**Background**

Spraying contractors and growers' cooperatives treat fields and orchards that are too wet, steep or small for a tractor. They want a battery-powered agricultural spraying drone that two people bring in a van. A small drone workshop will build it and sell it from its catalogue.

**Goals**

- Carry 50 litres (50 kg) of spray.
- Weigh 51.9 kg ready to fly with an empty tank, and no more than 108 kg at take-off.
- Hover fully loaded for 8 minutes on 13 kW or less.
- Spray 14 L/min over a swath of 7 m. The pilot sets the drop size in flight, from fine to coarse.
- Go into the van whole, propellers on, within 1.3 x 1.3 x 0.95 m, without tools.
- One person changes the battery without tools. It weighs 16 kg at most.

**Constraints**

- 200 a year. Parts and labour should stay under 12,000 euro each.
- The workshop has two fitters and no composites shop. No single tool may cost more than 15,000 euro.
- Ready to fly, it measures no more than 4.2 m across opposite propeller tips, to suit the contractors' fenced take-off area.
- It runs at 64.8 V nominal, to suit the chargers in use.
- It carries the obstacle LiDAR already in stock: 90 x 92 x 74 mm, 0.5 kg, two M4 threads 72 mm apart on top, held level and looking forward.
- It survives a 3 g landing on all its feet.
- Electronics are protected to IP54. Everything stands spray chemicals and hosing down.
- No rotor may start unless everything moved for transport is back in place and locked. A stop must work even if the onboard computer hangs.

# The design

**What the brief asks of the structure**

1. **Load cases.** At 108 kg each of four rotors lifts 265 N. I allow a peak of 530 N each, twice that, for gusts and climbing. A 3 g landing gives 108 x 9.81 x 3 = 3.18 kN, or 795 N a foot on average. The feet's middle lies 30 mm ahead of the rotors', nearly under the loaded centre of gravity, so I allow 810 N a foot. At 80 mm ahead, each rear foot would take 900.

**Lift within 4.2 m**

2. **Four rotors of 1,422 mm.** They sweep 6.35 m². Six within 4.2 m could be about 1.27 m across; they would sweep 7.6 m² and save about 9% of the power, but add two motors, controllers, arms and locks, which the cost aim forbids. The price is that a stopped rotor brings the aircraft down. The flight controller therefore holds it inside a mapped boundary, at no more than 8 m/s and 10 m above the mapped ground, and the ground inside that boundary and for 60 m beyond it must be clear of people. When a rotor stops, it cuts the other three within 0.3 s, which is to be tested. With the tank empty they can by then have added 3 x 530 / 59 x 0.3 = 8 m/s. The aircraft then flies 16 x (0.3 + 1.43) = 28 m before it hits level ground, or 47 m down a slope of one in two, and half its span adds 2. Motors stand 1,620 mm apart, and neighbouring discs clear by at least 185 mm.

3. **Direct drive.** Ideal hover power is about 2.2 kW a rotor. The motor's rated 17 N m at an estimated 1,550 rpm gives 17 x 162 = 2.75 kW. Real blades need more than the ideal: to stay within the rating they must reach 2.2 / 2.75 = 80% of it, which few do. A fully loaded hover will therefore probably exceed the rated torque. A heat test over the 8 minutes must show that the motor bears it; otherwise it needs a higher rating. Peak torque is 36 N m. A gearbox would allow a smaller motor but add a wearing, oiled part. Two 6003 bearings, 31 mm apart, carry the shaft.

4. **Folding blades.** Each turns on a 10 mm shoulder screw. At 2,300 rpm a blade pulls 0.26 kg x 0.30 m x 241² = 4.5 kN. The shoulder seats in both hub and clamp plate, so two sections share it: 4,500 / 157 = 29 MPa. Bending between them governs, 2,250 x 6.75 / 98 = 155 MPa, in a 12.9 screw that yields at about 1,100.

**Arms that fold past each other**

5. **Staggered roots.** With upright hinges at one level, front and rear arms would fold into the same space. The front roots therefore stand 120 mm above the rear ones. All hinges lean 7 degrees forward, so open front arms fall and rear arms rise by 4.5 degrees, and the motors end at one height.

6. **Arm tube.** Peak thrust bends the root with 530 x 0.764 = 405 N m. A bought carbon tube, 50 mm with a 2 mm wall, sees 530 x 672 / 3,480 = 102 MPa at the socket's mouth. The same tube in aluminium weighs 0.64 kg against 0.37.

7. **Hinge and lock.** If the 12 mm hinge pin takes the whole moment, its plates, 65 mm apart, load it with 6.2 kN each. Acting 8.6 mm from the middles of the arm's bushes, that bends it to about 313 MPa; tempered stainless yields at 600 or so. A 10 mm pin would see 313 x 1.2³ = 540 MPa, and an arm must not hang on so thin a margin. A cam lever pulls a link with 1.1 kN, 87 mm from the pin: 96 N m. A front arm needs 74: 36 from the rotor and 530 x 0.764 x sin 7° x sin 50° = 38 from thrust on the leaning hinge, with the arm 50 degrees off straight ahead. Loose bolts would be cheaper but need tools and get lost. The lever goes 7 degrees past centre, and a sprung catch makes opening a second, separate move. A sensor on each arm watches the lever, and no rotor starts until all four are shut.

**A frame round the tank**

8. **Two yokes and two sides.** Each yoke has two 5 mm 7075 plates, milled corner blocks and a closed crossbeam, 70 x 60 x 2.5 mm. Closed, and before its cable ports, the box has a torsion constant of about 600,000 mm⁴; slit lengthwise it would have about 1,300. Side plates of 4 mm 7075 join the yokes. Spring pins, driven after the screws are tight, carry the arm moments in shear.

9. **Battery in a well in the tank.** Placed behind the tank, the 220 mm pack would lengthen the frame and, with the tank empty, put about 142 N x 0.315 m = 45 N m on the trim. The well costs height instead. A full tank's centre lies about 75 mm ahead of the middle, so the spray loads the front pair with about 45 N more than the rear pair.

10. **Rotomoulded tank.** Blow moulding needs a tool beyond the limit, and welded sheet takes the fitters' time. HDPE with a 3 mm wall stands the chemicals. Its shoulders rest on rubber pads along the side beams.

11. **Landing loops.** Two bent 28 x 1.5 mm tubes stand on four feet, their middles raised 123 mm. The sockets clamp them, so a bent loop is quickly changed.

**Drops set in flight**

12. **Spinning discs instead of nozzles.** A nozzle's drop size changes with its tip; a disc's changes with speed, up to 14,000 rpm here. A disc hangs under each rear motor, in the rotor's wash and clear of the legs. One 16 L/min pump feeds both through section valves and flow meters. A bleed hose rises all the way to the tank, so the pump primes itself after running dry.

**Power, cables and stopping**

13. **Pack.** Eighteen 40 Ah pouch cells give 64.8 V and 2.59 kWh. At 13 kW they deliver 200 A. Fans blow over fins outside the sealed case.

14. **Cables.** Motor leads, 10 mm² each, run inside the arms, where a loose coil gives the length the hinge takes in folding. Hoses stay outside, clipped to the rear arms.

15. **Stop.** The radio and an arming switch each work a relay that shorts the motor and spray signal lines. The computer has no part in it.

16. **LiDAR.** It hangs level under the nose on four rubber buffers.

**Making 200 a year**

- Plates and brackets: laser-cut, some bent; no dies.
- Blocks, sockets, levers: milled. Shafts, pins, motor and atomizer housings: turned.
- Beams, motor mount, battery case: sawn from extrusions; one channel profile serves left and right.
- Large covers: vacuum-formed ASA, because their moulds would be the dearest tools.
- Small plastic pieces: mostly injection-moulded in simple tools, with awkward holes drilled afterwards; the camera's two holders are printed in nylon powder.
- Bought: carbon tubes, blades, motor sets, controllers, pump, bearings, cells, connectors.

**Assembly and service**

1. Build both yokes, join them with the side plates, and drive the pins.
2. Fit the front bay and sensors, spray box and rear tray.
3. Lower the tank in; add pump, clips, antennas and battery guide; close the rear bay.
4. Bolt on loops, struts and valves.
5. Build each arm with motor, controller and pod; hinge it on and set its latch.
6. Fit the propellers after a test without them, on a workshop battery.
7. Clamp and wire the cell stack in the open, lower its case over it, and put the battery in last.

In service, the battery lifts out after one latch is pulled, the filter bowl unscrews by hand, and the pack's fuse is reached through a hatch.

**Check against the brief**

- 50 litres: missed within the take-off limit, which leaves 49. The tank itself holds an estimated 50.3, brim-full; to be tested on the first moulding.
- 51.9 kg ready to fly: missed. The pieces add up to an estimated 59.0 kg. Question to the buyer: would 58 kg do, which still lets 50 litres fly?
- 108 kg take-off: missed by about 1 kg with a full tank. Until weight comes out, fill to 49 litres. Cells of 34 Ah must replace the 40 Ah ones, if a trial shows that they bear the peak current, 610 A for 10 s or 18 A for each ampere-hour: they save 18 x 0.53 x 6/40 = 1.4 kg, of which 0.4 is left for blade locks, the added sensors and stronger disc motors; to be weighed.
- 13 kW hover: to be tested. At 109 kg the ideal is 8.9 kW, so the whole drive must reach 68%, which is demanding.
- 8 minutes: to be tested with the 34 Ah cells; 2.2 kWh / 13 kW = 10 minutes to flat, but barely 8 if a fifth of the charge is kept for landing.
- 14 L/min, 7 m swath, drop sizes: to be tested. The pump gives 16 L/min, less 0.5 for the bleed. At 7 L/min and 14,000 rpm a disc needs 0.117 x 0.045² x 1,466 = 0.35 N m, but its motor is rated for 0.3: a stronger one must replace it.
- Van: met by layout, about 1.14 x 1.13 x 0.85 m of the 1.3 x 1.3 x 0.95 allowed, with blades stowed, no tools.
- Battery: no tools, met. Its 16 kg limit isn't proved by an estimate of 14.5; the first pack is to be weighed.
- 4.2 m: met, 3.71 m.
- 64.8 V and LiDAR mounting: met, with 18 x 3.6 V, and two M4 screws 72 mm apart that hold it level and looking forward.
- 3 g on all feet: not shown yet. As straight tube the loops' bends would see 810 x 113.5 / 785 = 117 MPa, but bent tube flattens under load, which raises the stress; that must be worked out and set against the tube's yield strength. The frame is to be tested. A hard landing on one foot will bend a loop.
- IP54, hosing and chemicals: to be tested. Bays have gaskets, membrane cable entries and breathers.
- Start lock: missed for the folding blades, which no sensor watches and which straighten only as they spin. Each blade needs a lock that holds it straight, and each motor a sensor that sees both locks at any rotor angle; how has to be worked out. Missed too for the four clip pins that hold the folded arms: each clip needs a sensor that sees its pin. For the arms it is provided; to be tested.
- Independent stop: provided; to be tested.
- 12,000 euro, and 200 a year with two fitters: not costed or timed; quotes and a timed first build must settle both before release. Laser-cut sheet, formed covers, shared profiles and four rotors serve it.
- Tool limit: not costed; each mould and die is still to be priced. The rotomoulded tank and formed covers serve it.

One weak spot remains. The frame's twist mode is estimated at only 8 to 9 Hz, so the flight controller must be tuned round it.

The rear arms are folded first, but orders get forgotten. With only the front arms folded and the battery out, the centre of gravity lies an estimated 99 mm inside the rear feet; loops 50 mm further forward would leave 53. With only the rear arms folded, it lies about 430 - 290 = 140 mm inside the front feet.

**Changes still missing from the model**

The blade locks with their sensors, the clip pins' sensors, the stronger disc motors and the smaller cells aren't in the model that follows. All hold up its release, and so does the buyer's answer on 58 kg.

design.py (build123d, millimetres) builds the pieces and their assembly, and ends with product, the parts list, where each made piece names the folder of its shop programs. Its other words: bodies: what moves as one, the first standing still; joins: how the copies of a body hold; joints: a tree, each at 0 in the pose drawn; stops: copies that meet at the end of a range; springs: their two ends; cables: drawn only; order: each copy with the way it comes from, and how far; show: about six seconds of the product at work; carries: the load of its use; yearly: how many are made in a year; spec: the ratings, loads, sizes and flows of such a product; drives: what moves each axis; tools: tool points with their payload; balances: it walks, flies, swims or balances. Part 1 of 6:

FILE: design.py
"""Spraying quadcopter: 50 litre tank, four folding arms, two rotary atomizers. X forward, Y left, Z up."""
import contextlib
import functools
import math

from build123d import *


def sin(degrees):
    return math.sin(math.radians(degrees))


def cos(degrees):
    return math.cos(math.radians(degrees))


def tan(degrees):
    return math.tan(math.radians(degrees))


def polar(radius, *angles):
    return [(radius * cos(a), radius * sin(a)) for a in angles]


def both(points):
    """The points and their mirror images across the first axis."""
    return [(a, side * b) for a, b in points for side in (1, -1)]


def grid(a, b):
    return both([(a, b), (-a, b)])


def moved(points, by):
    return [(x + by[0], y + by[1]) for x, y in points]


# Screws; those in tapped metal are set with thread locker
PITCH = {2: 0.4, 3: 0.5, 4: 0.7, 5: 0.8, 6: 1, 8: 1.25}
CLEAR = {2: 2.4, 3: 3.4, 4: 4.5, 5: 5.5, 6: 6.6, 8: 9}
CAP_HEAD = {2: (3.8, 2, 1.5), 3: (5.5, 3, 2.5), 4: (7, 4, 3), 5: (8.5, 5, 4), 6: (10, 6, 5)}  # ISO 4762: across, high, key
BUTTON_HEAD = {3: (5.7, 1.65, 2), 4: (7.6, 2.2, 2.5), 5: (9.5, 2.75, 3), 6: (10.5, 3.3, 4)}  # ISO 7380
LOCK_NUT = {3: (5.5, 2.4, 4), 4: (7, 3.2, 5), 5: (8, 4.7, 6.2), 6: (10, 5.2, 7)}  # ISO 10511: flats, hexagon, high
TAPPING_PILOT, DRAFT, PIN_DRAFT = 2.3, 1, 0.6
TIGHT, LEAD_IN = -0.02, 1  # reamed holes that grip a dowel; chamfer where a tube goes in

# Yokes: two plates, a closed crossbeam and two corner blocks. X points away from the tank.
HINGE_X, HINGE_Y, ARM_LEVEL, YOKE_STEP, YOKE_PITCH, ARM_ANGLE = 323, 225, 548, 60, 7, 50
YOKE_GAP, PLATE, YOKE_BACK, YOKE_FRONT, YOKE_TAIL, TAIL_WIDE = 60, 5, -48, 22, -100, 18
YOKE_TOP = YOKE_GAP / 2 + PLATE
WEB_Y = 236  # inner face of a side plate
YOKES = {"front": Pos(HINGE_X, 0, ARM_LEVEL + YOKE_STEP) * Rot(0, YOKE_PITCH, 0),
         "rear": Pos(-HINGE_X, 0, ARM_LEVEL - YOKE_STEP) * Rot(0, YOKE_PITCH, 0) * Rot(0, 0, 180)}
HINGE = Pos(0, -HINGE_Y, 0) * Rot(0, 0, -ARM_ANGLE)  # X along the arm, Y toward the latch
CORNERS = {"front right": ("front", 1), "front left": ("front", -1), "rear left": ("rear", 1), "rear right": ("rear", -1)}
CROSSBEAM_HALF, CROSSBEAM_MITRE, CROSSBEAM_WALL, CROSSBEAM_LAND = 158, 35, 2.5, (8, 5)  # the box runs from block to block and takes the frame's twist
CROSSBEAM_X, CROSSBEAM_INNER, CROSSBEAM_OUTER, PLATE_WAIST = 7, 40, 150, (-8, 120)
TONGUE, TONGUE_PLAY, TONGUE_SCREWS, TONGUE_THREAD, CUTTER_ROUND = (8, 22, 53), 0.2, both([(10, 20)]), 10, 10.5  # two on each block, screwed to the box's webs: thick, long, high
CABLE_SLOT, CABLE_SLOT_SIZE, CABLE_PORT, WEB_PORT, FLOOR_PORT = (-26, 60), (20, 90), (22, 40), 164, 96  # in the box's top, rear web and floor
COVER_SCREW = (-30, 129.5)

# Arm hinge and latch
PIVOT, PIN_D, KNUCKLE, FOLD = (0, -42), 12, 14, 130
BLOCK_DEEP, BLOCK_EAR, BLOCK_BORE, BLOCK_THROUGH, BLOCK_CHAMBER, MOUTH_ROUND = 36, 54, 30, 64, (40, 28), 3
BLOCK_SCREWS, BLOCK_THREAD, BEAM_SCREW_X, BEAM_SCREW_GRID = [(-18, 24), (-20, -24)], 13, -74, (17, 22)
BEAM_THREADS, BEAM_THREAD = grid(*BEAM_SCREW_GRID) + [(0, 0)], 12  # the side plate's screws, the fold stop
# Spring pins carry the arm's moment in shear. They are driven when the screws are tight, and take up what the drilled holes stray.
BLOCK_PINS, BLOCK_PIN, BEAM_PINS, BEAM_PIN = [(-10, 34), (-9, -12)], (6, 12), [(-17, 0), (17, 0)], (8, 16)
SOCKET_D, SOCKET_LONG, SOCKET_HIGH, SOCKET_FLOOR, SOCKET_BORE, LUG_TIP, LUG_HIGH = 60, 92, 57.8, 10, 40, 53, 24
KNUCKLE_BLEND, HEEL_ROUND, RIB_BLEND, HEAD_SEAT, SOCKET_FLAT, BUSH_LEAD_IN = 8.5, 4, 10.5, 9.5, 20, 0.5
RIB_TIP, RIB_HIGH, SLIT, SLIT_SAW, SLIT_AT, CLAMP_SCREWS, CROSS_BOLT = 41, 22, 2, 63, (66, -50), [(62, -34.5), (82, -34.5)], 30
LINK_PIVOT, LINK_WIDE, LINK_HIGH, LINK_SLOT, LINK_SWING, LINK_TAIL, LINK_PIN, LINK_PIN_END = (-18, 45), 12, 10, 10.4, 27, (11, 3), (6, 40), 12
LINK_FLOOR = LINK_PIVOT[1] - LINK_TAIL[0] * sin(LINK_SWING) - LINK_TAIL[1]  # of the slot in the block: the link's tail stops on it
LINK_SEAT = LINK_PIVOT[1] - LINK_WIDE / 2 - 0.05  # floor of the slot in the socket's lug
SADDLE, SADDLE_FROM, SADDLE_LIP, SADDLE_SCREWS, SADDLE_SEAT = 4, 30.5, 30, both([(34.5, 8)]), (6.5, 5.5)
CAM_R, CAM_THROW, PAST_CENTRE, LEVER_LONG, LEVER_WIDE, LEVER_WEB, LEVER_OPEN, LEVER_PIN_D = 10, 5, 7, 100, 24, 7, 70, 10
LINK_SCREW, LINK_THREAD, LINK_PLAY, DISC_SEAT, DISC_STACK = (5, 30), 16, 0.3, 3.5, 8.4  # the screw, locked by a nylon patch, is set so that the shut cam pulls with 1.1 kN
SENSOR_X, SENSOR, SENSOR_LEAD, SENSOR_HOLE = 59, (10, 20, 4.6), 6.5, 4  # it rides on the arm, 1 under the shut lever, and loses it within 2 degrees
STUD_X, STUD_NECK, STUD_HEAD, STUD_THREAD = 82, (4, 4), (7, 1.8), 4.5  # DIN 923 M3
CATCH_PIN, CATCH_OPEN, CATCH_LONG, CATCH_SPRING, SPRING_X, SPRING_SEAT, SPRING_ENDS = 4, 12, 23, (4, 0.5, 7, 13.5), 9, 4.5, (-2, 8.5)  # spring: across, wire, coils, free
LEVER_PIVOT = (KNUCKLE + SADDLE + CAM_R + CAM_THROW * cos(PAST_CENTRE) - 0.01, LINK_PIVOT[1])
CATCH_PIVOT = (STUD_X + STUD_NECK[0] / 2 + 0.2, LINK_PIVOT[1])  # straight above the tooth, so that no pull on the lever opens the catch
STOW_SKEW = {"front": 4, "rear": 15}  # how far folded blades point outboard
ARM_CLIP_AT, ARM_CLIP, ARM_CLIP_PLAY, ARM_CLIP_SCREW, ARM_CLIP_SEAT = {"front": 226, "rear": 205}, (12, 70, 30), 0.4, 7, (8.5, 21)  # from the hinge; thick, high, foot
CLIP_PIN, CLIP_PIN_HEAD, CLIP_PIN_LIFT = (6, 75), (14, 4), 66  # a detent pin shuts the clip behind the folded arm
TUBE_D, TUBE_WALL, ARM_LONG, HOSE_CLIPS = 50, 2, 764, (340, 540)
TUBE_SEAT, BUSH_D, CROSS_BORE = TUBE_D + 0.05, PIN_D + 2, 5.1
COIL_FROM, COIL_PITCH, COIL_TURNS, COIL_R = 130, 90, 4, 19  # the cables' slack in the tube

# Side beams: a plate that carries the arms' moment from yoke to yoke, and a channel that braces it and bears the tank
BEAM_SLOPE, BEAM_HIGH, BEAM_WALL, BEAM_WIDE, BEAM_HALF = 12, 56, 4, 26, 205
CHANNEL_SCREWS = both([(-180, 14), (-10, 14), (150, 14)])
BEAM = Pos(0, 0, 536) * Rot(0, -BEAM_SLOPE, 0)
WEB_OUT = WEB_Y + BEAM_WALL
FLANGE_Y = 222  # middle of a flange's flat
DUCT_FROM, DUCT_TO, DUCT_HIGH, DUCT_WALL, DUCT_ROUND, DUCT_ACCESS, DUCT_SCREWS = -150, 180, 18, 1.5, 2.5, 9, (-110, 140)
BATTERY_BEAM_X, BATTERY_BEAM, BATTERY_BEAM_WALL, BATTERY_BEAM_ROUND, GUIDE_SCREW_Y = -172, 25, 4, 4.5, 53
PAD, TANK_PAD, TANK_PAD_AT, SHELF_TIP = 3, (300, 24), (35, 218), 206  # the wide upper flange bears the tank's shoulder, however the moulding shrinks
TANK_STOP, TANK_STOP_Y = (20, 21), 165  # buffers on the battery beam keep the tank from sliding aft
ANTENNA_X, ANTENNA_Y, ANTENNA_D, ANTENNA_HIGH, ANTENNA_SCREWS, COAX_HOLE, COAX_HOLE_D = 62, 254, 24, 88, [(52, -6), (72, -6)], (118, -8), 10

# Landing gear
LEG_D, LEG_WALL, LEG_BEND, LEG_ANGLE, LEG_SPLAY, TRACK = 28, 1.5, 80, 60, 3.5, 238
LOOP_X, LOOP_CORNER, FOOT_LONG, HUMP_RISE, HUMP_ANGLE = 30, 402, 67, 123, 45
LEG_TOP, LEG_SOCKET_THICK, LEG_SOCKET_ROUND, LEG_BORE = {"front": 543, "rear": 412}, {"front": 50, "rear": 40}, 3, LEG_D + 0.15
LEG_SOCKET_LONG, LEG_SOCKET_WIDE, LEG_DEEP, LEG_BOLTS, STRUT_D = 88, 40, 80, (18, 62), 14
LEG_SLIT = (40, 26)  # where the saw stops, across and down the bore: the bolts draw the slit socket shut on the tube
CLIP_X, CLIP_WIDE, BRACE_SCREW = -76, 58, (186, 568)
STAY_SHEET, STAY_SCREWS, STAY_LEVEL, STAY_WIDE, PUMP_X, PUMP_Y, PUMP_Z, PUMP_SCREWS = 3, [(CLIP_X, 510), (CLIP_X, 530)], 329, 44, 95, -137, 294, (-160, -205)
NECK_HOLE, NECK_BOSS = 56, 84  # the stay never touches the tank's outlet
PUMP_OUTLET, PUMP_BLEED, BLEED_BORE, BLEED_JET = (48, 20, 10), (0, 23, 42), 4, 1  # tips of its barbs, both at the top: air leaves the casing, and 0.5 L/min go back to stir the tank
METER_AT, METER_SLOPE, METER_SCREW = (-88, 385), 30, 12

# Motor mount and pod. X runs out along the arm, Z is the motor's axis.
MOUNT_FROM, MOUNT_TO, MOUNT_WALL, MOUNT_TOP, MOUNT_FLANGE, MOUNT_WIDE, MOUNT_FOOT, MOUNT_FOOT_WIDE = -58, 32, 3, 34, 5, 104, -33, 54
MOUNT_LUG, MOUNT_SCREWS, MOUNT_DOWEL = (39, 9), [(-44, 33), (2, 33)], -13
MOUNT_RAW_BORE, MOUNT_BORE = 49.3, TUBE_D + 0.1  # as extruded, and as bored before it is slit
MOTOR_SCREWS = polar(51, 60, 120, 240, 300)
ESC_SCREWS, ESC_FLOOR, TERMINAL_X, TERMINAL_Z, TERMINALS_Y = both([(-46, 22), (20, 22)]), -58, 46, -47, (0, 12, 24)
POD_WALL, POD_RIM, POD_ROUND, POD_NOSE, POD_NOSE_DRAFT, LIGHT_Z, LIGHT_SCREW, DRAIN = 2, 28.5, 16, 82, 8, -12, 20, (52, 6)
FINS, FIN, FIN_PITCH, FIN_X, BARRIER = 7, (84, 2, 15), 5, -6, (7, 1.5, 18)  # the controller's fins stand out under the pod, in the rotor's wash
POD_FLOOR = ESC_FLOOR - POD_WALL
SPACER = (8, 20)  # keeps a stalk's foot off the fins
FOOT_LEVEL = POD_FLOOR - SPACER[1]
POD = [((0, 0, POD_FLOOR), 0, -90), ((0, 0, 80), 0, 90), ((-74, 0, POD_RIM), 180, -3), ((POD_NOSE, 0, POD_RIM), 0, -POD_NOSE_DRAFT), ((0, 53, POD_RIM), 90, -6)]
LIGHT = Pos(POD_NOSE - (POD_RIM - LIGHT_Z) * tan(POD_NOSE_DRAFT), 0, LIGHT_Z) * Rot(0, 90 + POD_NOSE_DRAFT, 0) * Rot(0, 0, 90)
LENS_D, LENS_HIGH, LENS_WALL, LIGHT_SIZE, LIGHT_HOLE, BOARD = 28, 13, 2, (50, 32), 9, 1.6

# Motor: a 138 x 25 outrunner on two 6003 bearings. Profiles are (radius, height, chamfer).
MOTOR_D, STATOR_D, STATOR_FROM, STATOR_TO, SLOTS, POLES = 148, 138, 55, 80, 36, 42
BEARING_LOW, BEARING_HIGH, BASE_DECK, BASE_BOSS, BASE_TOP, CAP_SEAT = 43, 74, 41, 54, 84, 39
BELL_UNDER, BELL_DECK, BELL_TOP, RING_FROM, RING_TO = 88, 92, 97, 44, 86
SEAT_17, SEAT_8 = 8.503, 4.002  # radii of the bearing seats, k5
BASE_PROFILE = [(26.5, MOUNT_TOP), (73, MOUNT_TOP, 2), (73, BASE_DECK, 0.5), (32, BASE_DECK), (32, BASE_BOSS, 0.5), (21, BASE_BOSS), (21, BASE_TOP, 0.5), (17.49, BASE_TOP, 0.5),
                (17.49, BEARING_HIGH), (15.5, BEARING_HIGH), (15.5, BEARING_LOW + 10), (17.49, BEARING_LOW + 10), (17.49, CAP_SEAT, 0.5), (26.5, CAP_SEAT)]
BELL_PROFILE = [(8.974, BELL_UNDER), (69.5, BELL_UNDER), (69.5, 82), (71.97, 82, 0.5), (71.97, RING_TO), (MOTOR_D / 2, RING_TO), (MOTOR_D / 2, 89), (69, BELL_DECK),
                (33, BELL_DECK), (28, BELL_TOP), (8.974, BELL_TOP, 0.5)]
MOTOR_SHAFT_PROFILE = [(0, 40), (SEAT_17, 40, 0.5), (SEAT_17, BEARING_LOW - 1.1), (8.1, BEARING_LOW - 1.1), (8.1, BEARING_LOW), (SEAT_17, BEARING_LOW), (SEAT_17, BELL_UNDER + 0.5),
                       (9, BELL_UNDER + 1), (9, BELL_TOP), (11.98, BELL_TOP), (11.98, BELL_TOP + 3, 0.5), (0, BELL_TOP + 3)]
STATOR_SCREWS, STATOR_THREAD, CAP_SCREWS, CAP_D, CAP_SHEET = polar(27, 0, 90, 180, 270), 8, polar(22, 45, 225), 52, 1.5
BASE_VENTS, BELL_VENTS = (6, 37, 67, 14, 5), (8, 38, 64, 8, 4)  # count, from, to, spoke, corner

# Propeller: 56 x 20 inches, folding
PROP_D, BLADE_PIVOT, BLADE_ROOT, ROOT_R, WASHER, BLADE_SWING = 1422, 50, 13, 20, 1, 106
HUB_ARM, HUB_BOSS, HUB_END, HUB_BORE, CLAMP_PLATE, HUB_SCREWS = 11, 28, 18, 24, 5, polar(20, 45, 135, 225, 315)
SHOULDER, SHOULDER_LONG, SHOULDER_THREAD, SHOULDER_HEAD = 10, 25, (8, 13), (16, 7, 5)  # ISO 7379 10 x 25; head: across, high, key
BLADE_Z = BELL_TOP + HUB_ARM + WASHER + BLADE_ROOT / 2
HUB_TOP = BLADE_Z + BLADE_ROOT / 2 + WASHER
SHOULDER_SEAT = SHOULDER_LONG - CLAMP_PLATE - BLADE_ROOT - 2 * WASHER  # reamed into the hub, so that the shoulder, not the thread, takes the blade's pull
BLADE_BORE, HUB_FOOT = SHOULDER + 0.03, (18, SHOULDER_SEAT + SHOULDER_THREAD[1] - HUB_ARM)  # the thread goes on in a foot, which stands in one of the bell's vents
BLADE_ROWS = [(26, 34, 0, 10, 0.5), (62, 52, 7, 12, 0.46), (105, 90, 18, 12, 0.4), (160, 108, 20, 11, 0.38), (230, 107, 16.5, 9.5, 0.38), (310, 97, 13, 8, 0.38),
              (400, 84, 10.5, 6.5, 0.38), (490, 70, 8.5, 5, 0.38), (570, 56, 7.5, 4, 0.36), (625, 43, 7, 3, 0.3), (PROP_D / 2 - BLADE_PIVOT, 22, 6.5, 2, 0.1)]  # span, chord, pitch, thick, lead
ROTOR_HEADING = {"front right": 5, "front left": 15, "rear left": 10, "rear right": 50}

# Atomizer: Z from the barrel's underside
BARREL_Z, BARREL_D, BARREL_HIGH, STALK_D, STALK_WALL, STALK_FROM, STALK_TO, STALK_BOLTS, STALK_X = 276, 62, 55, 25, 1.5, 64, 184, (77, 166), -8
SPIN_LOW, SPIN_HIGH, SPIN_STACK = 7, 47, 20  # lower bearing, upper bearing, stator stack
SHAFT_SEAL, SEAL_SEAT, WAVE_GAP, COLLAR_BORE, DRIP_LIP = (8, 18, 5), 5.3, 1.2, 26, -18  # the upper bearing slides in the cap, under a wave washer
BARREL_PROFILE = [(SHAFT_SEAL[1] / 2, 0, 0.5), (BARREL_D / 2, 0, 0.5), (BARREL_D / 2, BARREL_HIGH, 0.5), (25.02, BARREL_HIGH, 0.8), (25.02, SPIN_STACK), (23.8, SPIN_STACK), (23.8, SPIN_LOW + 7),
                  (10.995, SPIN_LOW + 7, 0.4), (10.995, SPIN_LOW), (8, SPIN_LOW), (8, SEAL_SEAT), (SHAFT_SEAL[1] / 2, SEAL_SEAT)]
BARREL_CAP_PROFILE = [(0, SPIN_HIGH + 10), (8, SPIN_HIGH + 10), (8, SPIN_HIGH + 7 + WAVE_GAP), (11.01, SPIN_HIGH + 7 + WAVE_GAP), (11.01, SPIN_HIGH, 0.4), (24.98, SPIN_HIGH, 0.5), (24.98, 49.5), (23.4, 49.5), (23.4, 52),
                      (24.98, 52), (24.98, BARREL_HIGH), (BARREL_D / 2, BARREL_HIGH), (BARREL_D / 2, BARREL_HIGH + 4, 0.5), (22, BARREL_HIGH + 4), (14, STALK_FROM), (10.9, STALK_FROM),
                      (10.9, STALK_FROM + 24, 1), (0, STALK_FROM + 24)]
SPINDLE_PROFILE = [(0, -38), (SEAT_8, -38, 0.5), (SEAT_8, SPIN_LOW + 7), (6, SPIN_LOW + 7), (6, SPIN_STACK - 4), (14.5, SPIN_STACK - 4), (14.5, SPIN_STACK - 2), (12.98, SPIN_STACK - 2),
                   (12.98, SPIN_STACK + 16, 0.5), (6, SPIN_STACK + 16), (6, SPIN_HIGH), (SEAT_8, SPIN_HIGH), (SEAT_8, SPIN_HIGH + 7, 0.5), (0, SPIN_HIGH + 7)]
COLLAR_PROFILE = [(COLLAR_BORE / 2, DRIP_LIP), (14.5, DRIP_LIP), (15.5, -17), (BARREL_D / 2, -17, 1), (BARREL_D / 2, 0, 0.5), (COLLAR_BORE / 2, 0)]
COLLAR_SCREWS, BARREL_SCREWS, LEAD_HOLE, FEED_Z = polar(19, 60, 180, 300), polar(28, 45, 135, 225, 315), (18, 0), -8.5
LEAD_HOLE_D, COLLAR_SEAT, COLLAR_SEAT_D, FEED_THREAD, FEED_PITCH, FEED_DEEP = 7, -14, 6.5, 10, 1.5, 17
DISC_D, DISC_TOP, DISC_THICK, DISC_GROOVES, DISC_BORE, DISC_PIN_Z = 90, -24, 3, 24, 8.02, -33
FOOT_D, FOOT_PLATE, ISOLATOR_D, ISOLATOR_LONG = 38, 5, 31, 34

# Tank: bodies bounded by facets (point, turn of the normal from +X, its rise), mirrored across the middle
TANK_WALL, FILLER_X, FILLER_D, FILLER_TOP, FILLER_BORE, OUTLET_D, OUTLET_END, OUTLET_BORE = 3, 190, 100, 792, 84, 40, 312, 20
FILLER_HOLE, STRAINER_RIM, OUTLET_HOLE = 90, 88, 25
TANK_DECK, TANK_KEEL, WELL_FLOOR, LEDGE_Z = 772, 336, 534, 582
TANK_SLOPE, BLEED_AT, BLEED_HOLE, BLEED_LONG = ((0, 0, 338), 180, -47), (-70, 420), 10, 22  # the pump's bleed comes in through the sloping rear wall
TANK_UPPER = [(tuple((BEAM * Pos(0, 0, BEAM_HIGH / 2 + PAD)).position), 0, BEAM_SLOPE - 90), ((0, 234, 560), 90, 1.5), ((-152, 0, 540), 180, 1), ((268, 0, 625), 0, 2),
              ((0, 0, TANK_DECK), 0, 90), ((-90, 0, 742), 180, 80), ((-150, 0, 702), 180, 55), ((0, 230, 722), 97, 48), ((198, 234, 610), 45, 2)]
TANK_LOWER = [((0, 0, 640), 180, 90 - BEAM_SLOPE), ((0, 202, 560), 90, -1), ((-134, 0, 540), 180, -2), ((250, 0, 620), 0, -4), ((0, 197, 404), 90, -28),
              ((0, 0, TANK_KEEL), 0, -90), ((0, 36, TANK_KEEL), 90, -84.5), TANK_SLOPE, ((194, 212, 610), 45, -3)]
TANK_WELL, WELL_THROAT, WELL_ROUND = (-108, 117, 92), 58, 3  # rear, front, side: the flared well guides the battery on all four sides, and its nose passes the throat
TANK_LEDGE = [((0, 0, LEDGE_Z), 0, -90), ((0, 210, LEDGE_Z), -90, -2), ((CLIP_X + 32, 0, LEDGE_Z), 0, -3), ((CLIP_X - 32, 0, LEDGE_Z), 180, -3), ((0, 300, 0), 90, 0), ((0, 0, 900), 0, 90)]

# Covers, on their yokes: half a plan at the rim, the draft of each side, and the roof's facets
TRAY, GASKET, GASKET_SET, COVER_WALL, COVER_ROUND, COVER_FLANGE = 3, 2, 1.4, 2, 16, 14
TRAY_TOP = YOKE_TOP + TRAY
NOSE_PLAN, CHIN_PLAN, REAR_PLAN = [(-42, 122), (120, 122), (226, 66)], [(42, 122), (120, 122), (226, 66)], [(-118, 122), (30, 122), (168, 58)]
NOSE = (NOSE_PLAN, (4, 10, 12, 8), [((-42, 0, 124), 0, 83), ((0, 107, 84), 88, 52), ((219, 0, 62), 0, 40)])
CHIN = (CHIN_PLAN, (4, 14, 20, 32), [((42, 0, 112), 0, 73), ((0, 106, 62), 76, 48)])
REAR = (REAR_PLAN, (15, 12, 14, 10), [((0, 0, 97), 0, 83), ((168, 0, 14), 0, 61), ((-104, 0, 72), 180, 42), ((0, 107, 72), 84, 46)])
TAIL_PLAN, TAIL_WALL, TAIL_DEEP, TAIL_DOME_X = REAR_PLAN[1:], 2, 184, 106
TAIL = (TAIL_PLAN, (0, 8, 13), [((TAIL_DOME_X, 0, TAIL_DEEP), 180, 90 - YOKE_PITCH)])
TAIL_MOUTH = ((80, 0, 0), 180, 5)
NOSE_BOLTS, REAR_BOLTS, TAIL_BOLTS = both([(78, 129.5), (176, 101)]) + [(233.5, 0)], both([(-98, 129.5)]), both([(104, 96)]) + [(175.5, 0)]
LEAD_NOTCH, LEAD_SEAL, SEAL_SQUEEZE, SEAL_HOLES = (-105, 52), (50, 10), 3, 31  # where the battery's leads enter, and the foam that fills it

# Electronics on the trays
STANDOFF, BUFFER = 8, 15
HUB_AT, HUB_SIZE, POWER_AT, POWER_SIZE, BOARD_MARGIN = (56, 0), (64, 150), (64, 0), (80, 130), 4.5
CONTROLLER_AT, CONTROLLER_SIZE, CONTROLLER_FEET, CONTROLLER_PITCH = (152, 0), (76, 84, 30), (26, 51), 18
UNDER_TRAY = {"Computer": ((85, -36), (70, 62, 26)), "Radio": ((85, 36), (70, 50, 18)), "Remote ID": ((150, 0), (36, 28, 12))}
TRAY_HOLE, TRAY_HOLE_D, TRAY_BREATHER = (100, 90), 18, (CABLE_SLOT[0], 0)
SWITCH_D, SWITCH_HOLE, SWITCH_LONG, SWITCH_BEZEL, SWITCH_NUT, SWITCH_KEY, SWITCH_TRAVEL, ARMING_AT = 16, 16.5, 16, (19, 2), (19, 3), 12, 2, (80, 19)  # M16 x 1 panel switches; the arming switch sits in the chin's left wall
BUS_X, BUS_BLOCK, BUS_BAR, BUS_Y, BUS_FEET, BUS_RIB = -76, (40, 208, 12), (32, 82, 6), 45, 98, (4, 12)  # the rib parts plus from minus; bars and lugs are varnished once they are bolted
FEED_LEAD, FEED_LUG = 12, (24, 6.5, 3)  # stud to end, barrel's radius, palm
FEED_BENDS = (38, 43)  # the corners of a feed lead's S, from the socket and from its lug
BUS_POCKET, BUS_LUGS, BUS_FEED, BUS_SCREWS = 7, [(8, y) for y in (-16, -1, 14, 29)], (9, -31), [(-9, -8), (-9, 30)]
BUS_PILOT = 8  # blind: 4 of plastic lie between a live screw and the tray
BUS_TAPS, TAP_OUT, TAP_FUSE, TAP_LUG = {"power": (-9, 5), "spray": (-9, 17)}, 10, (9, 9, 24), (6, 14)  # a fuse stands on the plus bar for each thin branch, a lug on the minus bar
# Each lead passes a tray through its own hole in a membrane: its diameter, and how far it lies from the middle
SIDE_LEADS = {"coax": (3, 24), "supply": (5, 36), "rear motor": (4, 48), "front motor": (4, 60)}
FRONT_LEADS = {1: {**SIDE_LEADS, "spray": (4, 72), "radio": (3, 84), "lidar": (4, 96)}, -1: {**SIDE_LEADS, "servo": (3, 84), "camera": (3, 96)}}
REAR_LEADS = {**{f"arm {k}": (7, BUS_Y + y) for k, (x, y) in enumerate(BUS_LUGS)}, "spray": (4.5, 86), "supply": (5, 96)}

# Sensor bracket under the nose, spray box under the tail
BRACKET_SHEET, DECK_SHEET, BRACKET_WIDE, BRACKET_DROP, BRACKET_SLOPE, BRACKET_LONG = 3, 4, 104, 93, 17, 158
SENSOR_DECK = Pos(YOKE_FRONT + 5, 0, -BRACKET_DROP) * Rot(0, -BRACKET_SLOPE, 0)  # the rear end of the sloping plate
LIDAR_AT, LIDAR_SIZE, LIDAR_SCREWS, DAMPER_X, DAMPER_GRID = (432, 0, 453), (90, 92, 74), [(36, 0), (-36, 0)], 98, (20, 38)
CAMERA_AT, FORK_X, FORK_SCREWS, SERVO_Y, CAMERA_D = (196, 0, -12), 147, (0, 22), 34, 24
SERVO_MID, SERVO_SIZE, SERVO_SCREWS, HORN_TOP, HORN = -5.3, (22.8, 12.2), 13.9, 13.9, (12, 5, 2)
BOX_AT, BOX_SIZE, BOX_WALL, BOX_SCREWS, BOX_BOARD = (-395, 0, 402), (60, 170, 72), 2.4, (24, 79), (50, 136)
BOX_EAR, BOX_NOTCH, DRIVER_FINS = 3, 12, (32, 22, 7)
DRIVER_SIZE, DRIVERS, BOX_BOARD_Z, BOX_HOLE_Y = (44, 32, 14), {"rear right disc": -36, "pump": 0, "rear left disc": 36}, -51, 50
ENTRY_D, ENTRY_R, BREATHER_HOLE, BREATHER, BOX_BREATHER = 25, 6.5, 4, (10, 0.3), (0, 62)
BOX_LEADS = {1: {"left meter": 3, "valves": 4, "hub": 4, "minus": 4.5, "rear left disc": 4.5, "level": 3}, -1: {"right meter": 3, "pump": 5, "rear right disc": 4.5, "plus": 4.5}}  # by side
VALVE_BLOCK, VALVE_CLIPS = (84, 100, 64), 32

# Battery: origin in the middle of its underside. It is sealed. Its sides are drawn in against the cells' edges, and two fans blow down through the fins on them.
BATTERY_PAD, BATTERY_PADS = (30, 16, 8), grid(90, 66)  # the warm air leaves between these feet
BATTERY_AT, CASE, CASE_WALL, CASE_BASE, CASE_TOP, CASE_CORNER, CASE_RAIL = (5, 0, WELL_FLOOR + BATTERY_PAD[2]), (220, 180), 2.8, 4, 247, 8, (48, 12, 5)
CASE_SCREWS, CASE_THREAD = grid(102, 82), 12
CELLS, CELL, CELL_X, TAB_Y, TAB_OUT, LINK, END_LINK = 18, (176, 150, 11), 16, 38, 8, (17, 40, 2), (10, 48, 2)
CELL_PAD, CELL_GAP, CELL_PLATE = 1, 1.5, 4  # rubber under and on the stack; foam between the cells, which takes up their 8% of growth; the clamping plate
CELL_Z, CELL_PITCH, CELL_REAR = CASE_BASE + CELL_PAD, CELL[2] + CELL_GAP, CELL_X - CELL[0] / 2
STACK_HIGH = CELLS * CELL_PITCH - CELL_GAP
TIE, TIE_X, TIE_Y, TIE_TOP, PANEL_SCREWS = 8, (-79, 89), 81, CELL_Z + STACK_HIGH + CELL_PAD, (40, 155)  # four square bars tie the plate to the base
TIES = both([(x, TIE_Y) for x in TIE_X])
FRONT_FOAM, THERMISTOR, THERMISTORS = (3.6, 140, 200), (3, 6, 10), [(4, 5), (12, 13)]  # on each side: Y, and the cell whose rear edge it lies on
AIRWAY_X, AIRWAY_WIDE, GAP_PAD, SIDE_COVER = 8, 140, (144, 220, 1.5), 0.8
AIRWAY_FLOOR = CELL[1] / 2 + GAP_PAD[2] + CASE_WALL
PACK_FINS, PACK_FIN, PACK_FIN_PITCH = 47, (0.2, 220, CASE[1] / 2 - SIDE_COVER - AIRWAY_FLOOR), 3
LID_Z, LID_HIGH, LID_WALL, LID_OVER, FINGER_WELL, LID_DRAIN, BUTTON_AT = CASE_TOP + GASKET_SET, 30, 3, 1, (116, 84), 6, (78, 28)
TROUGH_Y, TROUGH_WIDE, AIR_SLOT, GRILLE, GRILLE_Z, GRILLE_SCREWS, GRILLE_VENTS = 67, 42, (84, 8), 1, 26, [(-48, 0), (48, 0)], (6, 11, 19, 2, 1)  # the fans sit in troughs in the lid
HANDLE_HIGH, HANDLE_WALL, HANDLE_WINDOW, HANDLE_GRIP = 22, 3, (186, 64), 26
GRIP_UNDER, GRIP_ROUND, GRIP_POCKET, GRIP_PITCH = 9, 8, (27, 18), (60, 29)  # 36 lie free under the grip
FAN, FAN_SCREWS, FAN_LEAD, FAN_GROMMET = (40, 15), [(16, 16), (-16, -16)], (44, 69), 6
PACK_BOARD, PACK_BOARD_AT, POST_CORE = (190, 128), (5, 0, 238), 3.5
# Fuse, contactor and shunt stand on an insulating panel behind the cells' tabs: the middle (Y, Z), the size, and the Y of the screws and of the studs
PANEL, PANEL_FACE, HOLDER_DEEP, STUD_CAP, STUD_Z = (172, 226, 3), TIE_X[0] - TIE / 2, 20, (14, 7), 190
HOLDERS = {"Main fuse": ((0, 218), (76, 26), (-12, 12), (-25, 25)), "Contactor": ((-39, 184), (66, 36), (-66, -12), (-56, -22)), "Current shunt": ((39, 189), (66, 26), (12, 66), (22, 56))}
BAR_Y, BAR_WINDOW, LOOM_AT = 58, (24, 14), (-TAB_Y, 10.5)  # where the end cells' bars and the cell loom pass the panel: Y, and the cell
HATCH_Z, HATCH, HATCH_ROUND, HATCH_COVER, HATCH_SCREWS = 208, (68, 56), 12, (82, 72, 2), grid(36, 31)  # it opens on the fuse and on the studs of the plug's bars
PACK_BAR, PORT_Y, PORT_Z, PORT_DATA, CASE_BREATHER = (20, 5.5), 16, 145, 7.5, (0, 120)  # insulated bars of 18 x 3.5 copper leaves carry the pack's current
SOCKET_AT, CONNECTOR, CONTACTS, GUIDE_PINS, PLUG_SCREWS = (-131, 0, 593), (32, 76, 30), grid(7, 10), both([(0, 28)]), (14, 23)
SOCKET_FEET, PLUG_GAP = grid(8, 24), 3  # the socket floats on rubber, and the battery stands on its pads, not on the plug
PLUG_AT = Vector(SOCKET_AT) + Vector(0, 0, CONNECTOR[2] + PLUG_GAP) - Vector(BATTERY_AT)
NOSE_REAR, NOSE_FROM, NOSE_TO, NOSE_WALL, NOSE_SCREWS = -156, 91, 167, 3, (105, 153)
NOSE_SIDE = CONNECTOR[1] / 2 + 0.35 + NOSE_WALL
RAMP_WIDE, RAMP_OUT, RAMP_FROM, RAMP_TO, RAMP_ANGLE = 24, 8, 95, 125, 17  # it pushes the bolt back, which then snaps over its top
BOLT, BOLT_OUT, BOLT_SLACK, LATCH_TRAVEL, LATCH_FLANGE, LATCH_LONG, LATCH_SCREWS = 8, 9, 3, 10, (18, 52, 6), 28, both([(0, 19)])
GUIDE_X, GUIDE_SHEET, GUIDE_WINDOW, WINDOW_Z, LEAD_Z = -161.5, 3, (56, 34), 610, 615
LATCH = Pos(GUIDE_X - GUIDE_SHEET, 0, BATTERY_AT[2] + RAMP_TO + BOLT_SLACK + BOLT / 2) * Rot(0, -90, 0)  # Z away from the battery, X up

# Connectors on the boards
HUB_PLUGS = {"front right motor": (-21, -58), "rear right motor": (-21, -44), "right supply": (-21, -26), "spray": (-21, 8), "left supply": (-21, 26), "rear left motor": (-21, 44), "front left motor": (-21, 58),
             "computer": (21, -57), "servo": (21, -41), "camera": (21, -30), "controller": (12, -11), "pilot": (12, 10), "lidar": (21, 27), "radio": (21, 44), "switch": (21, 60)}
POWER_PLUGS = {"plus": (-32, 2.5), "minus": (-32, -2.5), "right supply": (-31, 44), "left supply": (-31, -44), "battery": (-31, -29)}
BOX_PLUGS = {"plus": (-11.1, -56), "minus": (-3.9, -56), "hub": (0, 59), "left meter": (20, 34), "right meter": (20, -36), "level": (20, 18), "valves": (20, 50),
             **{name: (8, y) for name, y in DRIVERS.items()}}
PACK_PLUGS = {"cells": (-87, 0), "contactor": (-87, -42), "left heat": (-77, 38), "shunt": (-77, 14), "data": (-77, -14), "right heat": (-77, -32),
              "left fan": (82, 46), "right fan": (82, -46), "button": (BUTTON_AT[0] - PACK_BOARD_AT[0], BUTTON_AT[1])}

UP, DOWN, MID, OVER = (Align.CENTER, Align.CENTER, Align.MIN), (Align.CENTER, Align.CENTER, Align.MAX), Align.CENTER, Rot(180, 0, 0)


def spot(place, *point):
    return (place * Pos(*point)).position


def heading(place, *way):
    return spot(place, *way) - place.position


def plan(place, *point):
    return tuple(spot(place, *point))[:2]


def side_view(place, x, z):
    return tuple(spot(place, x, 0, z))[::2]


def face_at(origin, outward, x_dir=None):
    return Plane(origin, x_dir=x_dir, z_dir=outward)


def holes(d, face, points, depth):
    """Holes sunk into a face, whose Z points out of the material."""
    with Locations(face), Locations(*points):
        Cylinder(d / 2, depth, align=DOWN, mode=Mode.SUBTRACT)


def cored(d, face, points, depth):
    """Moulded holes: d across at their end, they open toward the face."""
    with Locations(face), Locations(*points):
        Cone(d / 2, d / 2 + depth * tan(PIN_DRAFT), depth, align=DOWN, mode=Mode.SUBTRACT)


def tapped(d, face, points, depth):
    """Blind threads, with the tap drill three pitches deeper."""
    holes(d, face, points, depth)
    holes(round(d - PITCH[d], 1), face, points, depth + 3 * PITCH[d])


def reamed(d, face, points, depth):
    """Blind dowel holes, drilled a little deeper than they are reamed."""
    holes(d, face, points, depth)
    holes(round(d - 0.2, 1), face, points, depth + 1)


def lead_in(d, face, points, wide=LEAD_IN):
    with Locations(face), Locations(*points):
        Cone(d / 2, d / 2 + wide, wide, align=DOWN, mode=Mode.SUBTRACT)


def cable_mouth(d):
    """What is cut away to round the mouth of a bore, below Z = 0."""
    with BuildPart() as mouth:
        with Locations((0, 0, 1)):
            Cylinder(d / 2 + MOUTH_ROUND, MOUTH_ROUND + 1, align=DOWN)
        with Locations((0, 0, -MOUTH_ROUND)):
            Torus(d / 2 + MOUTH_ROUND, MOUTH_ROUND, mode=Mode.SUBTRACT)
    return mouth.part


def level(z):
    return Plane.XY.offset(z)


def under(z):
    """A face that looks down and keeps X; its Y runs the other way."""
    return Plane((0, 0, z), x_dir=(1, 0, 0), z_dir=(0, 0, -1))


def corners(profile):
    """The profile's points with its chamfers cut."""
    points = []
    for k, (r, z, *cut) in enumerate(profile):
        ends = (profile[k - 1], profile[(k + 1) % len(profile)]) if cut else ()
        points += [tuple(Vector(r, z) + (Vector(e[:2]) - Vector(r, z)).normalized() * cut[0])[:2] for e in ends] or [(r, z)]
    return points


def half_section(profile):
    return Face(Wire.make_polygon([(r, 0, z) for r, z in corners(profile)]))


def outline(points):
    """A face in XY; a third number rounds that corner."""
    face = Face(Wire.make_polygon([p[:2] for p in points]))
    for x, y, *radius in points:
        if radius:
            face = face.fillet_2d(radius[0], [face.vertices().sort_by_distance((x, y, 0))[0]])
    return face if face.normal_at().Z > 0 else -face


def strip(points, sheet, bend):
    """The section of a bent sheet along its middle line."""
    points, sides = [Vector(p) for p in points], []
    ways = [(b - a).normalized() for a, b in zip(points, points[1:])]
    for side in (1, -1):
        sides.append([])
        for k, p in enumerate(points):
            a, b = ways[max(k - 1, 0)], ways[min(k, len(ways) - 1)]
            corner = p + Vector(-(a + b).Y, (a + b).X) * (side * sheet / 2 / (1 + a.dot(b)))
            sides[-1].append((corner.X, corner.Y) + ((bend + sheet * (a.cross(b).Z * side < 0),) if 0 < k < len(ways) else ()))
    return outline(sides[0] + sides[1][::-1])


def facet(at, turn, rise):
    return Plane(at, z_dir=(cos(rise) * cos(turn), cos(rise) * sin(turn), sin(rise)))


def faceted(facets, radius, inset=0, mirrored=True):
    """The convex body within the facets, its edges rounded; inset gives the room inside a wall."""
    body = Solid.make_box(2000, 2000, 2000, Plane((-1000, -1000, -1000)))
    for (x, y, z), turn, rise in facets:
        for side in (1, -1) if mirrored and turn % 180 else (1,):
            body = body.split(facet((x, side * y, z), side * turn, rise).offset(-radius), Keep.BOTTOM)
    return body.offset_3d([], radius - inset, kind=Kind.ARC).fix()


def hood(cover, inset=0):
    """A cover's body, carried on below its rim."""
    rim, drafts, roof = cover
    turns = [180, *(math.degrees(math.atan2(b[0] - a[0], a[1] - b[1])) for a, b in zip(rim, rim[1:])), 0]
    walls = [((*p, 0), turn, draft) for p, turn, draft in zip([rim[0], *rim], turns, drafts)]
    return faceted([((0, 0, -50), 0, -90), *walls, *roof], COVER_ROUND, inset)


def flange(rim, grow=COVER_FLANGE):
    face = Face(Wire.make_polygon([*rim, *((x, -y) for x, y in rim[::-1])]).offset_2d(grow))
    return face if face.normal_at().Z > 0 else -face


def vents(count, inner, outer, spoke, corner):
    """The windows between the spokes of a wheel."""
    turn = 360 / count
    ring = Face(Wire.make_circle(outer), [Wire.make_circle(inner)])
    apex = Vector(spoke / 2 / tan(turn / 2), spoke / 2)
    window = (ring & outline([tuple(apex + Vector(p))[:2] for p in [(0, 0), *polar(2 * outer, 0, turn)]])).faces()[0]
    window = window.fillet_2d(corner, window.vertices())
    return [Rot(0, 0, k * turn) * window for k in range(count)]


def board_screws(size):
    return grid(size[0] / 2 - BOARD_MARGIN, size[1] / 2 - BOARD_MARGIN)


def turned_over(points):
    return [(x, -y) for x, y in points]


def side_of(corner):
    return 1 if corner.endswith("left") else -1


def hinge_place(corner):
    yoke, hand = CORNERS[corner]
    return YOKES[yoke] * (HINGE if hand > 0 else OVER * HINGE)


def tip_place(corner):
    """On the arm's axis under the motor, turned so that the motor stands upright."""
    along = heading(hinge_place(corner), 1, 0, 0)
    return Location(Plane(spot(hinge_place(corner), ARM_LONG, 0, 0), x_dir=along, z_dir=Vector(0, 0, 1) - along * along.Z))


def arm_clip_place(end):
    """On the right side plate's outer face: Z points at the folded arm, X along it."""
    pivot = plan(HINGE, *PIVOT)[0]
    return YOKES[end] * Location(face_at((pivot - ARM_CLIP_AT[end], (-1 if end == "front" else 1) * WEB_OUT, 0), (0, -1 if end == "front" else 1, 0), (1, 0, 0)))


def loop_place(side):
    """A landing loop's plane: it leans in from the feet."""
    return Pos(LOOP_X, side * TRACK, LEG_D / 2) * Rot(side * LEG_SPLAY, 0, 0)


def leg_end(end):
    """The top of a leg in the loop's plane, and the way up it."""
    way = 1 if end == "front" else -1
    knee = Vector(LOOP_CORNER + LEG_BEND * sin(LEG_ANGLE), 0, LEG_BEND * (1 + cos(LEG_ANGLE)))
    up = Vector(-cos(LEG_ANGLE), 0, sin(LEG_ANGLE))
    top = knee + up * ((LEG_TOP[end] - LEG_D / 2 - knee.Z) / up.Z)
    return Vector(way * top.X, 0, top.Z), Vector(way * up.X, 0, up.Z)


def leg_socket(end, side):
    """Place of a socket (Z down the leg, Y from the beam inward), its bore's start and way, and its thickness."""
    top, up = leg_end(end)
    top, down = spot(loop_place(side), *top), -heading(loop_place(side), *up)
    flat = Vector(down.X, 0, down.Z).normalized()
    place = Location(Plane((top.X, side * WEB_Y, top.Z), x_dir=Vector(0, -side, 0).cross(flat), z_dir=flat))
    inward = WEB_Y - abs(top.Y)
    return place, Vector(0, inward, 0), Vector(0, -abs(down.Y), down.dot(flat)), LEG_SOCKET_THICK[end]


def stalk_place(corner):
    """An atomizer hangs plumb under its pod; X points away from the hinge."""
    top, out = spot(tip_place(corner), STALK_X, 0, FOOT_LEVEL), heading(tip_place(corner), 1, 0, 0)
    return Location(Plane((top.X, top.Y, BARREL_Z), x_dir=(out.X, out.Y, 0), z_dir=(0, 0, 1)))


def meter_place(side):
    """Z stands off the stay, X runs with the flow."""
    return Location(Plane((METER_AT[0], side * (WEB_OUT + STAY_SHEET), METER_AT[1]), x_dir=(-cos(METER_SLOPE), 0, sin(METER_SLOPE)), z_dir=(0, side, 0)))


# Frame

def block_screws():
    return BLOCK_SCREWS + [plan(HINGE.inverse(), BEAM_SCREW_X, TAIL_WIDE / 2 - WEB_Y, 0)]


def make_frame_plate():
    ear, pivot, (waist, hip) = KNUCKLE + 1, plan(HINGE, *PIVOT), PLATE_WAIST
    tail_y = TAIL_WIDE - WEB_Y
    half = [(waist, -hip, 12), (YOKE_BACK, -hip, 10), (YOKE_BACK, tail_y + YOKE_BACK - YOKE_TAIL, 20), (YOKE_TAIL, tail_y, 4), (YOKE_TAIL, -WEB_Y, 2), (pivot[0] - ear, -WEB_Y),
            (pivot[0] - ear, pivot[1] - ear * tan(FOLD / 2), ear), (*plan(HINGE, ear, BLOCK_EAR), 6), (YOKE_FRONT, plan(HINGE, -30, BLOCK_EAR)[1], 10)]
    with BuildPart() as plate:
        extrude(outline(half + [(x, -y, *r) for x, y, *r in half[::-1]]), PLATE)
        top = level(PLATE)
        holes(PIN_D, top, both([pivot]), PLATE)
        holes(CLEAR[6], top, both([plan(HINGE, *p) for p in block_screws()]), PLATE)
        holes(CLEAR[5], top, both([(CROSSBEAM_X, CROSSBEAM_INNER), (CROSSBEAM_X, CROSSBEAM_OUTER)]), PLATE)
        holes(BLOCK_PIN[0], top, both([plan(HINGE, *p) for p in BLOCK_PINS]), PLATE)
        holes(4, top, both([COVER_SCREW]), PLATE)
    return plate.part


def crossbeam_end(x):
    """How far the mitred box reaches to each side."""
    return CROSSBEAM_HALF + (YOKE_FRONT - x) * tan(CROSSBEAM_MITRE)

def web_faces(inset=0):
    """The right ends of the box's two webs, each with its screws; the first axis runs along the box."""
    return [(face_at((x - way * inset, -crossbeam_end(x), 0), (way, 0, 0), (0, 1, 0)), TONGUE_SCREWS) for x, way in ((YOKE_FRONT, 1), (YOKE_BACK, -1))]


def tongue_faces():
    return [(Plane(HINGE.inverse() * Location(face)), points) for face, points in web_faces(CROSSBEAM_WALL + TONGUE_PLAY)]


def block_outline():
    """Its tail takes the side plate, its two tongues go into the crossbeam."""
    seen, inset, (thick, long, high) = lambda x, y: plan(HINGE.inverse(), x, y, 0), CROSSBEAM_WALL + TONGUE_PLAY, TONGUE
    front, rear = YOKE_FRONT - inset, YOKE_BACK + inset
    front_tip, rear_tip = (long - crossbeam_end(x) for x in (YOKE_FRONT, YOKE_BACK))
    on_back = lambda x: (-BLOCK_DEEP, (x + BLOCK_DEEP * cos(ARM_ANGLE)) / sin(ARM_ANGLE), CUTTER_ROUND)
    outer = seen(YOKE_TAIL, -WEB_Y)
    return outline([(0, BLOCK_EAR, 1), ((front - BLOCK_EAR * sin(ARM_ANGLE)) / cos(ARM_ANGLE), BLOCK_EAR, CUTTER_ROUND), (*seen(front, front_tip), 1.5), (*seen(front - thick, front_tip), 1.5),
                    on_back(front - thick), on_back(rear + thick), (*seen(rear + thick, rear_tip), 1.5), (*seen(rear, rear_tip), 1.5), (*seen(rear, TAIL_WIDE - WEB_Y), CUTTER_ROUND),
                    (*seen(YOKE_TAIL, TAIL_WIDE - WEB_Y), 3), (*outer, 2), (0, outer[1] - outer[0] * tan(ARM_ANGLE), 2)])


def block_step():
    """The part of a block's plan that lies in the box, and is lower."""
    rear, front = YOKE_BACK - 2, YOKE_FRONT + 2
    return outline([plan(HINGE.inverse(), x, y, 0) for x, y in ((rear, -crossbeam_end(rear) - 1), (front, -crossbeam_end(front) - 1), (front, -CROSSBEAM_HALF + 2 * TONGUE[1]), (rear, -CROSSBEAM_HALF))])


def beam_face():
    """Where a side plate lies on a corner block."""
    return Plane(HINGE.inverse() * Location(face_at((BEAM_SCREW_X, -WEB_Y, 0), (0, -1, 0), (1, 0, 0))))


def make_corner_block():
    shape, mouth, top, bottom = block_outline(), Plane.YZ * cable_mouth(BLOCK_CHAMBER[0]), level(YOKE_GAP / 2), under(-YOKE_GAP / 2)
    steps = [level(z) * block_step() for z in (TONGUE[2] / 2, -YOKE_GAP / 2)]
    with BuildPart() as block:
        extrude(shape, YOKE_GAP / 2, dir=(0, 0, 1), both=True)
        extrude(steps, (YOKE_GAP - TONGUE[2]) / 2, dir=(0, 0, 1), mode=Mode.SUBTRACT)
        holes(BLOCK_BORE, Plane.YZ, [(0, 0)], BLOCK_THROUGH)
        holes(BLOCK_CHAMBER[0], Plane.YZ, [(0, 0)], BLOCK_CHAMBER[1])
        add(mouth, mode=Mode.SUBTRACT)
        with Locations((0, LINK_FLOOR, 0)):  # the link swings in this slot
            Box(BLOCK_THROUGH, BLOCK_EAR, LINK_SLOT, align=(Align.MAX, Align.MIN, MID), mode=Mode.SUBTRACT)
        reamed(LINK_PIN[0] + TIGHT, bottom, turned_over([LINK_PIVOT]), YOKE_GAP / 2 + LINK_PIN_END + 1)
        for face, seen in ((top, list), (bottom, turned_over)):
            tapped(6, face, seen(block_screws()), BLOCK_THREAD)
            holes(BLOCK_PIN[0], face, seen(BLOCK_PINS), BLOCK_PIN[1] - PLATE + 1)
        for face, points in tongue_faces():
            tapped(6, face, points, TONGUE_THREAD)
        tapped(6, beam_face(), BEAM_THREADS, BEAM_THREAD)
        holes(BEAM_PIN[0], beam_face(), BEAM_PINS, BEAM_PIN[1] - BEAM_WALL + 1)
    return block.part


def crossbeam_section():
    """A closed box, with a land for the plates' screws in its top and its floor."""
    z, wall, (wide, thick) = YOKE_GAP / 2, CROSSBEAM_WALL, CROSSBEAM_LAND
    outer = [(YOKE_BACK, z, 1), (YOKE_FRONT, z, 1)]
    inner = [(YOKE_BACK + wall, z - wall, 1), (CROSSBEAM_X - wide / 2 - wall, z - wall), (CROSSBEAM_X - wide / 2, z - thick), (CROSSBEAM_X + wide / 2, z - thick),
             (CROSSBEAM_X + wide / 2, z - wall), (YOKE_FRONT - wall, z - wall, 1)]
    outer, inner = (outline(half + [(x, -z, *r) for x, z, *r in half[::-1]]) for half in (outer, inner))
    return (outer - inner).faces()[0]


def crossbeam_ports():
    """Each cable way on the box's outside, its Y along the box, and its size."""
    x, z = CABLE_SLOT[0], YOKE_GAP / 2
    return [(face, size) for side in (1, -1) for face, size in ((face_at((x, side * CABLE_SLOT[1], z), (0, 0, 1), (1, 0, 0)), CABLE_SLOT_SIZE),
                                                                (face_at((YOKE_BACK, side * WEB_PORT, 0), (-1, 0, 0), (0, 0, 1)), CABLE_PORT),
                                                                (face_at((x, side * FLOOR_PORT, -z), (0, 0, -1), (1, 0, 0)), CABLE_PORT))]


def web_screws():
    """Those of both ends, on each web's outside."""
    return [(face, points + [(2 * crossbeam_end(face.origin.X) - along, z) for along, z in points]) for face, points in web_faces()]


def make_crossbeam():
    section, mitred = Plane.XZ * crossbeam_section(), outline([(x, side * crossbeam_end(x)) for x, side in ((YOKE_FRONT, 1), (YOKE_BACK, 1), (YOKE_BACK, -1), (YOKE_FRONT, -1))])
    with BuildPart() as beam:
        extrude(section, WEB_Y, both=True)
        extrude(mitred, YOKE_GAP, both=True, mode=Mode.INTERSECT)
        holes(5, level(YOKE_GAP / 2), both([(CROSSBEAM_X, y) for y in (CROSSBEAM_INNER, CROSSBEAM_OUTER)]), YOKE_GAP)
        holes(CLEAR[4], level(YOKE_GAP / 2), both([COVER_SCREW]), CROSSBEAM_WALL)
        for face, points in web_screws():
            holes(CLEAR[6], face, points, CROSSBEAM_WALL)
        for face, (wide, long) in crossbeam_ports():
            with BuildSketch(face):
                SlotOverall(long, wide, rotation=90)
            extrude(amount=-CROSSBEAM_WALL, mode=Mode.SUBTRACT)
    return beam.part


def beam_end(end):
    """The corners of the side plate's end that takes a yoke and a leg, from its upper edge round to its lower."""
    way, yoke, socket = (1 if end == "front" else -1), YOKES[end], leg_socket(end, -1)[0]
    reach, wide = plan(HINGE, *PIVOT)[0] - KNUCKLE - 3, LEG_SOCKET_WIDE / 2 + 1
    outer = way * (1 if heading(socket, 1, 0, 0).X > 0 else -1) * wide
    leg = [(*side_view(socket, outer, LEG_DEEP), 6), (*side_view(socket, -outer, LEG_DEEP), 6)]
    if end == "front":
        tab = [(*side_view(yoke, YOKE_TAIL, YOKE_TOP), 6), (*side_view(yoke, reach, YOKE_TOP), 3), (*side_view(yoke, reach, -YOKE_TOP - 4), 2),
               (*side_view(socket, outer, -12), 6), *leg, (*side_view(BEAM, 225, -50), 30)]
    else:
        tab = [(*side_view(yoke, reach, YOKE_TOP), 3), (*side_view(yoke, reach, -YOKE_TOP - 4), 20), *leg, (*side_view(socket, -outer, 40), 30)]
    upper, lower = ((*side_view(BEAM, way * (BEAM_HALF + 6), up * BEAM_HIGH / 2), 20) for up in (1, -1))
    x, z = side_view(BEAM.inverse() * arm_clip_place(end), 0, 0)  # an ear reaches out to the folded arm's clip
    ear = [(*side_view(BEAM, x + way * a, b), r) for a, b, r in ((-26, way * BEAM_HIGH / 2, 5), (-14, z + way * 15, 8), (11, z + way * 15, 8), (11, way * BEAM_HIGH / 2, 5))]
    return [*ear, upper, *tab, lower] if end == "front" else [upper, *tab, lower, *ear[::-1]]


def arm_clip_screws(end):
    return [tuple(spot(arm_clip_place(end), 0, way * ARM_CLIP_SCREW, 0))[::2] for way in (1, -1)]


def channel_holes():
    """Screws that pass the side plate into the channel's web, seen from the side."""
    return STAY_SCREWS + [BRACE_SCREW] + [side_view(BEAM, *p) for p in ANTENNA_SCREWS + CHANNEL_SCREWS]


def make_side_plate():
    """As seen from the right side."""
    shape, top = outline(beam_end("front") + beam_end("rear")[::-1]), level(BEAM_WALL)
    with BuildPart() as plate:
        extrude(shape, BEAM_WALL, dir=(0, 0, 1))
        for end, yoke in YOKES.items():
            holes(CLEAR[6], top, [side_view(yoke, BEAM_SCREW_X + x, z) for x, z in BEAM_THREADS] + [side_view(leg_socket(end, -1)[0], 0, z) for z in LEG_BOLTS], BEAM_WALL)
            holes(BEAM_PIN[0], top, [side_view(yoke, BEAM_SCREW_X + x, z) for x, z in BEAM_PINS], BEAM_WALL)
            holes(4, top, arm_clip_screws(end), BEAM_WALL)
        holes(CLEAR[4], top, channel_holes(), BEAM_WALL)
        holes(COAX_HOLE_D, top, [side_view(BEAM, *COAX_HOLE)], BEAM_WALL)
    return plate.part


def channel_section(side):
    z = BEAM_HIGH / 2
    upper, lower = ([(WEB_Y, z), (tip, z), (tip, z - BEAM_WALL), (WEB_Y - BEAM_WALL, z - BEAM_WALL)] for tip in (SHELF_TIP, WEB_OUT - BEAM_WIDE))
    return outline([(side * y, z) for y, z in upper + turned_over(lower[::-1])])


def side_beam():
    """The right-hand channel; X along it."""
    section, web = Plane.YZ * channel_section(-1), Plane.XZ.offset(WEB_Y)
    with BuildPart() as beam:
        extrude(section, BEAM_HALF, both=True)
        holes(4, web, [side_view(BEAM.inverse(), *p) for p in channel_holes()], BEAM_WALL)
        holes(COAX_HOLE_D, web, [COAX_HOLE], BEAM_WALL)
        holes(4, under(-BEAM_HIGH / 2), [(x, FLANGE_Y) for x in DUCT_SCREWS], BEAM_WALL)
        holes(CLEAR[4], under(-BEAM_HIGH / 2), [(BATTERY_BEAM_X, FLANGE_Y)], BEAM_WALL)
    return beam.part


def make_right_beam():
    return side_beam()


def make_left_beam():
    return mirror(side_beam(), Plane.XZ)


def make_battery_beam():
    inside = BATTERY_BEAM - 2 * BATTERY_BEAM_WALL
    with BuildPart() as beam:
        with BuildSketch(Plane.XZ):
            RectangleRounded(BATTERY_BEAM, BATTERY_BEAM, BATTERY_BEAM_ROUND)
            RectangleRounded(inside, inside, BATTERY_BEAM_ROUND - BATTERY_BEAM_WALL, mode=Mode.SUBTRACT)
        extrude(amount=WEB_Y - BEAM_WALL - 2, both=True)
        holes(4, level(BATTERY_BEAM / 2), both([(0, GUIDE_SCREW_Y)]), BATTERY_BEAM_WALL)
        holes(4, under(-BATTERY_BEAM / 2), both([(0, FLANGE_Y)]), BATTERY_BEAM_WALL)
        holes(6, Plane.YZ.offset(BATTERY_BEAM / 2), [(way * TANK_STOP_Y, 0) for way in (1, -1)], BATTERY_BEAM_WALL)
    return beam.part


def make_cable_duct():
    long, offset_y = DUCT_TO - DUCT_FROM, WEB_Y - BEAM_WIDE / 2 - FLANGE_Y
    screws = [(x - (DUCT_FROM + DUCT_TO) / 2, offset_y) for x in DUCT_SCREWS]
    with BuildPart() as duct:
        with BuildSketch(Plane.YZ), Locations((0, -DUCT_HIGH / 2)):
            RectangleRounded(BEAM_WIDE, DUCT_HIGH, DUCT_ROUND)
            RectangleRounded(BEAM_WIDE - 2 * DUCT_WALL, DUCT_HIGH - 2 * DUCT_WALL, DUCT_ROUND - DUCT_WALL, mode=Mode.SUBTRACT)
        extrude(amount=long / 2, both=True)
        holes(CLEAR[4], level(0), screws, DUCT_WALL)
        holes(DUCT_ACCESS, level(DUCT_WALL - DUCT_HIGH), screws, DUCT_WALL)  # the screws go in through these
    return duct.part


def pad(long, wide, thick=PAD):
    with BuildPart() as rubber:
        with BuildSketch():
            RectangleRounded(long, wide, 3)
        extrude(amount=thick)
    return rubber.part
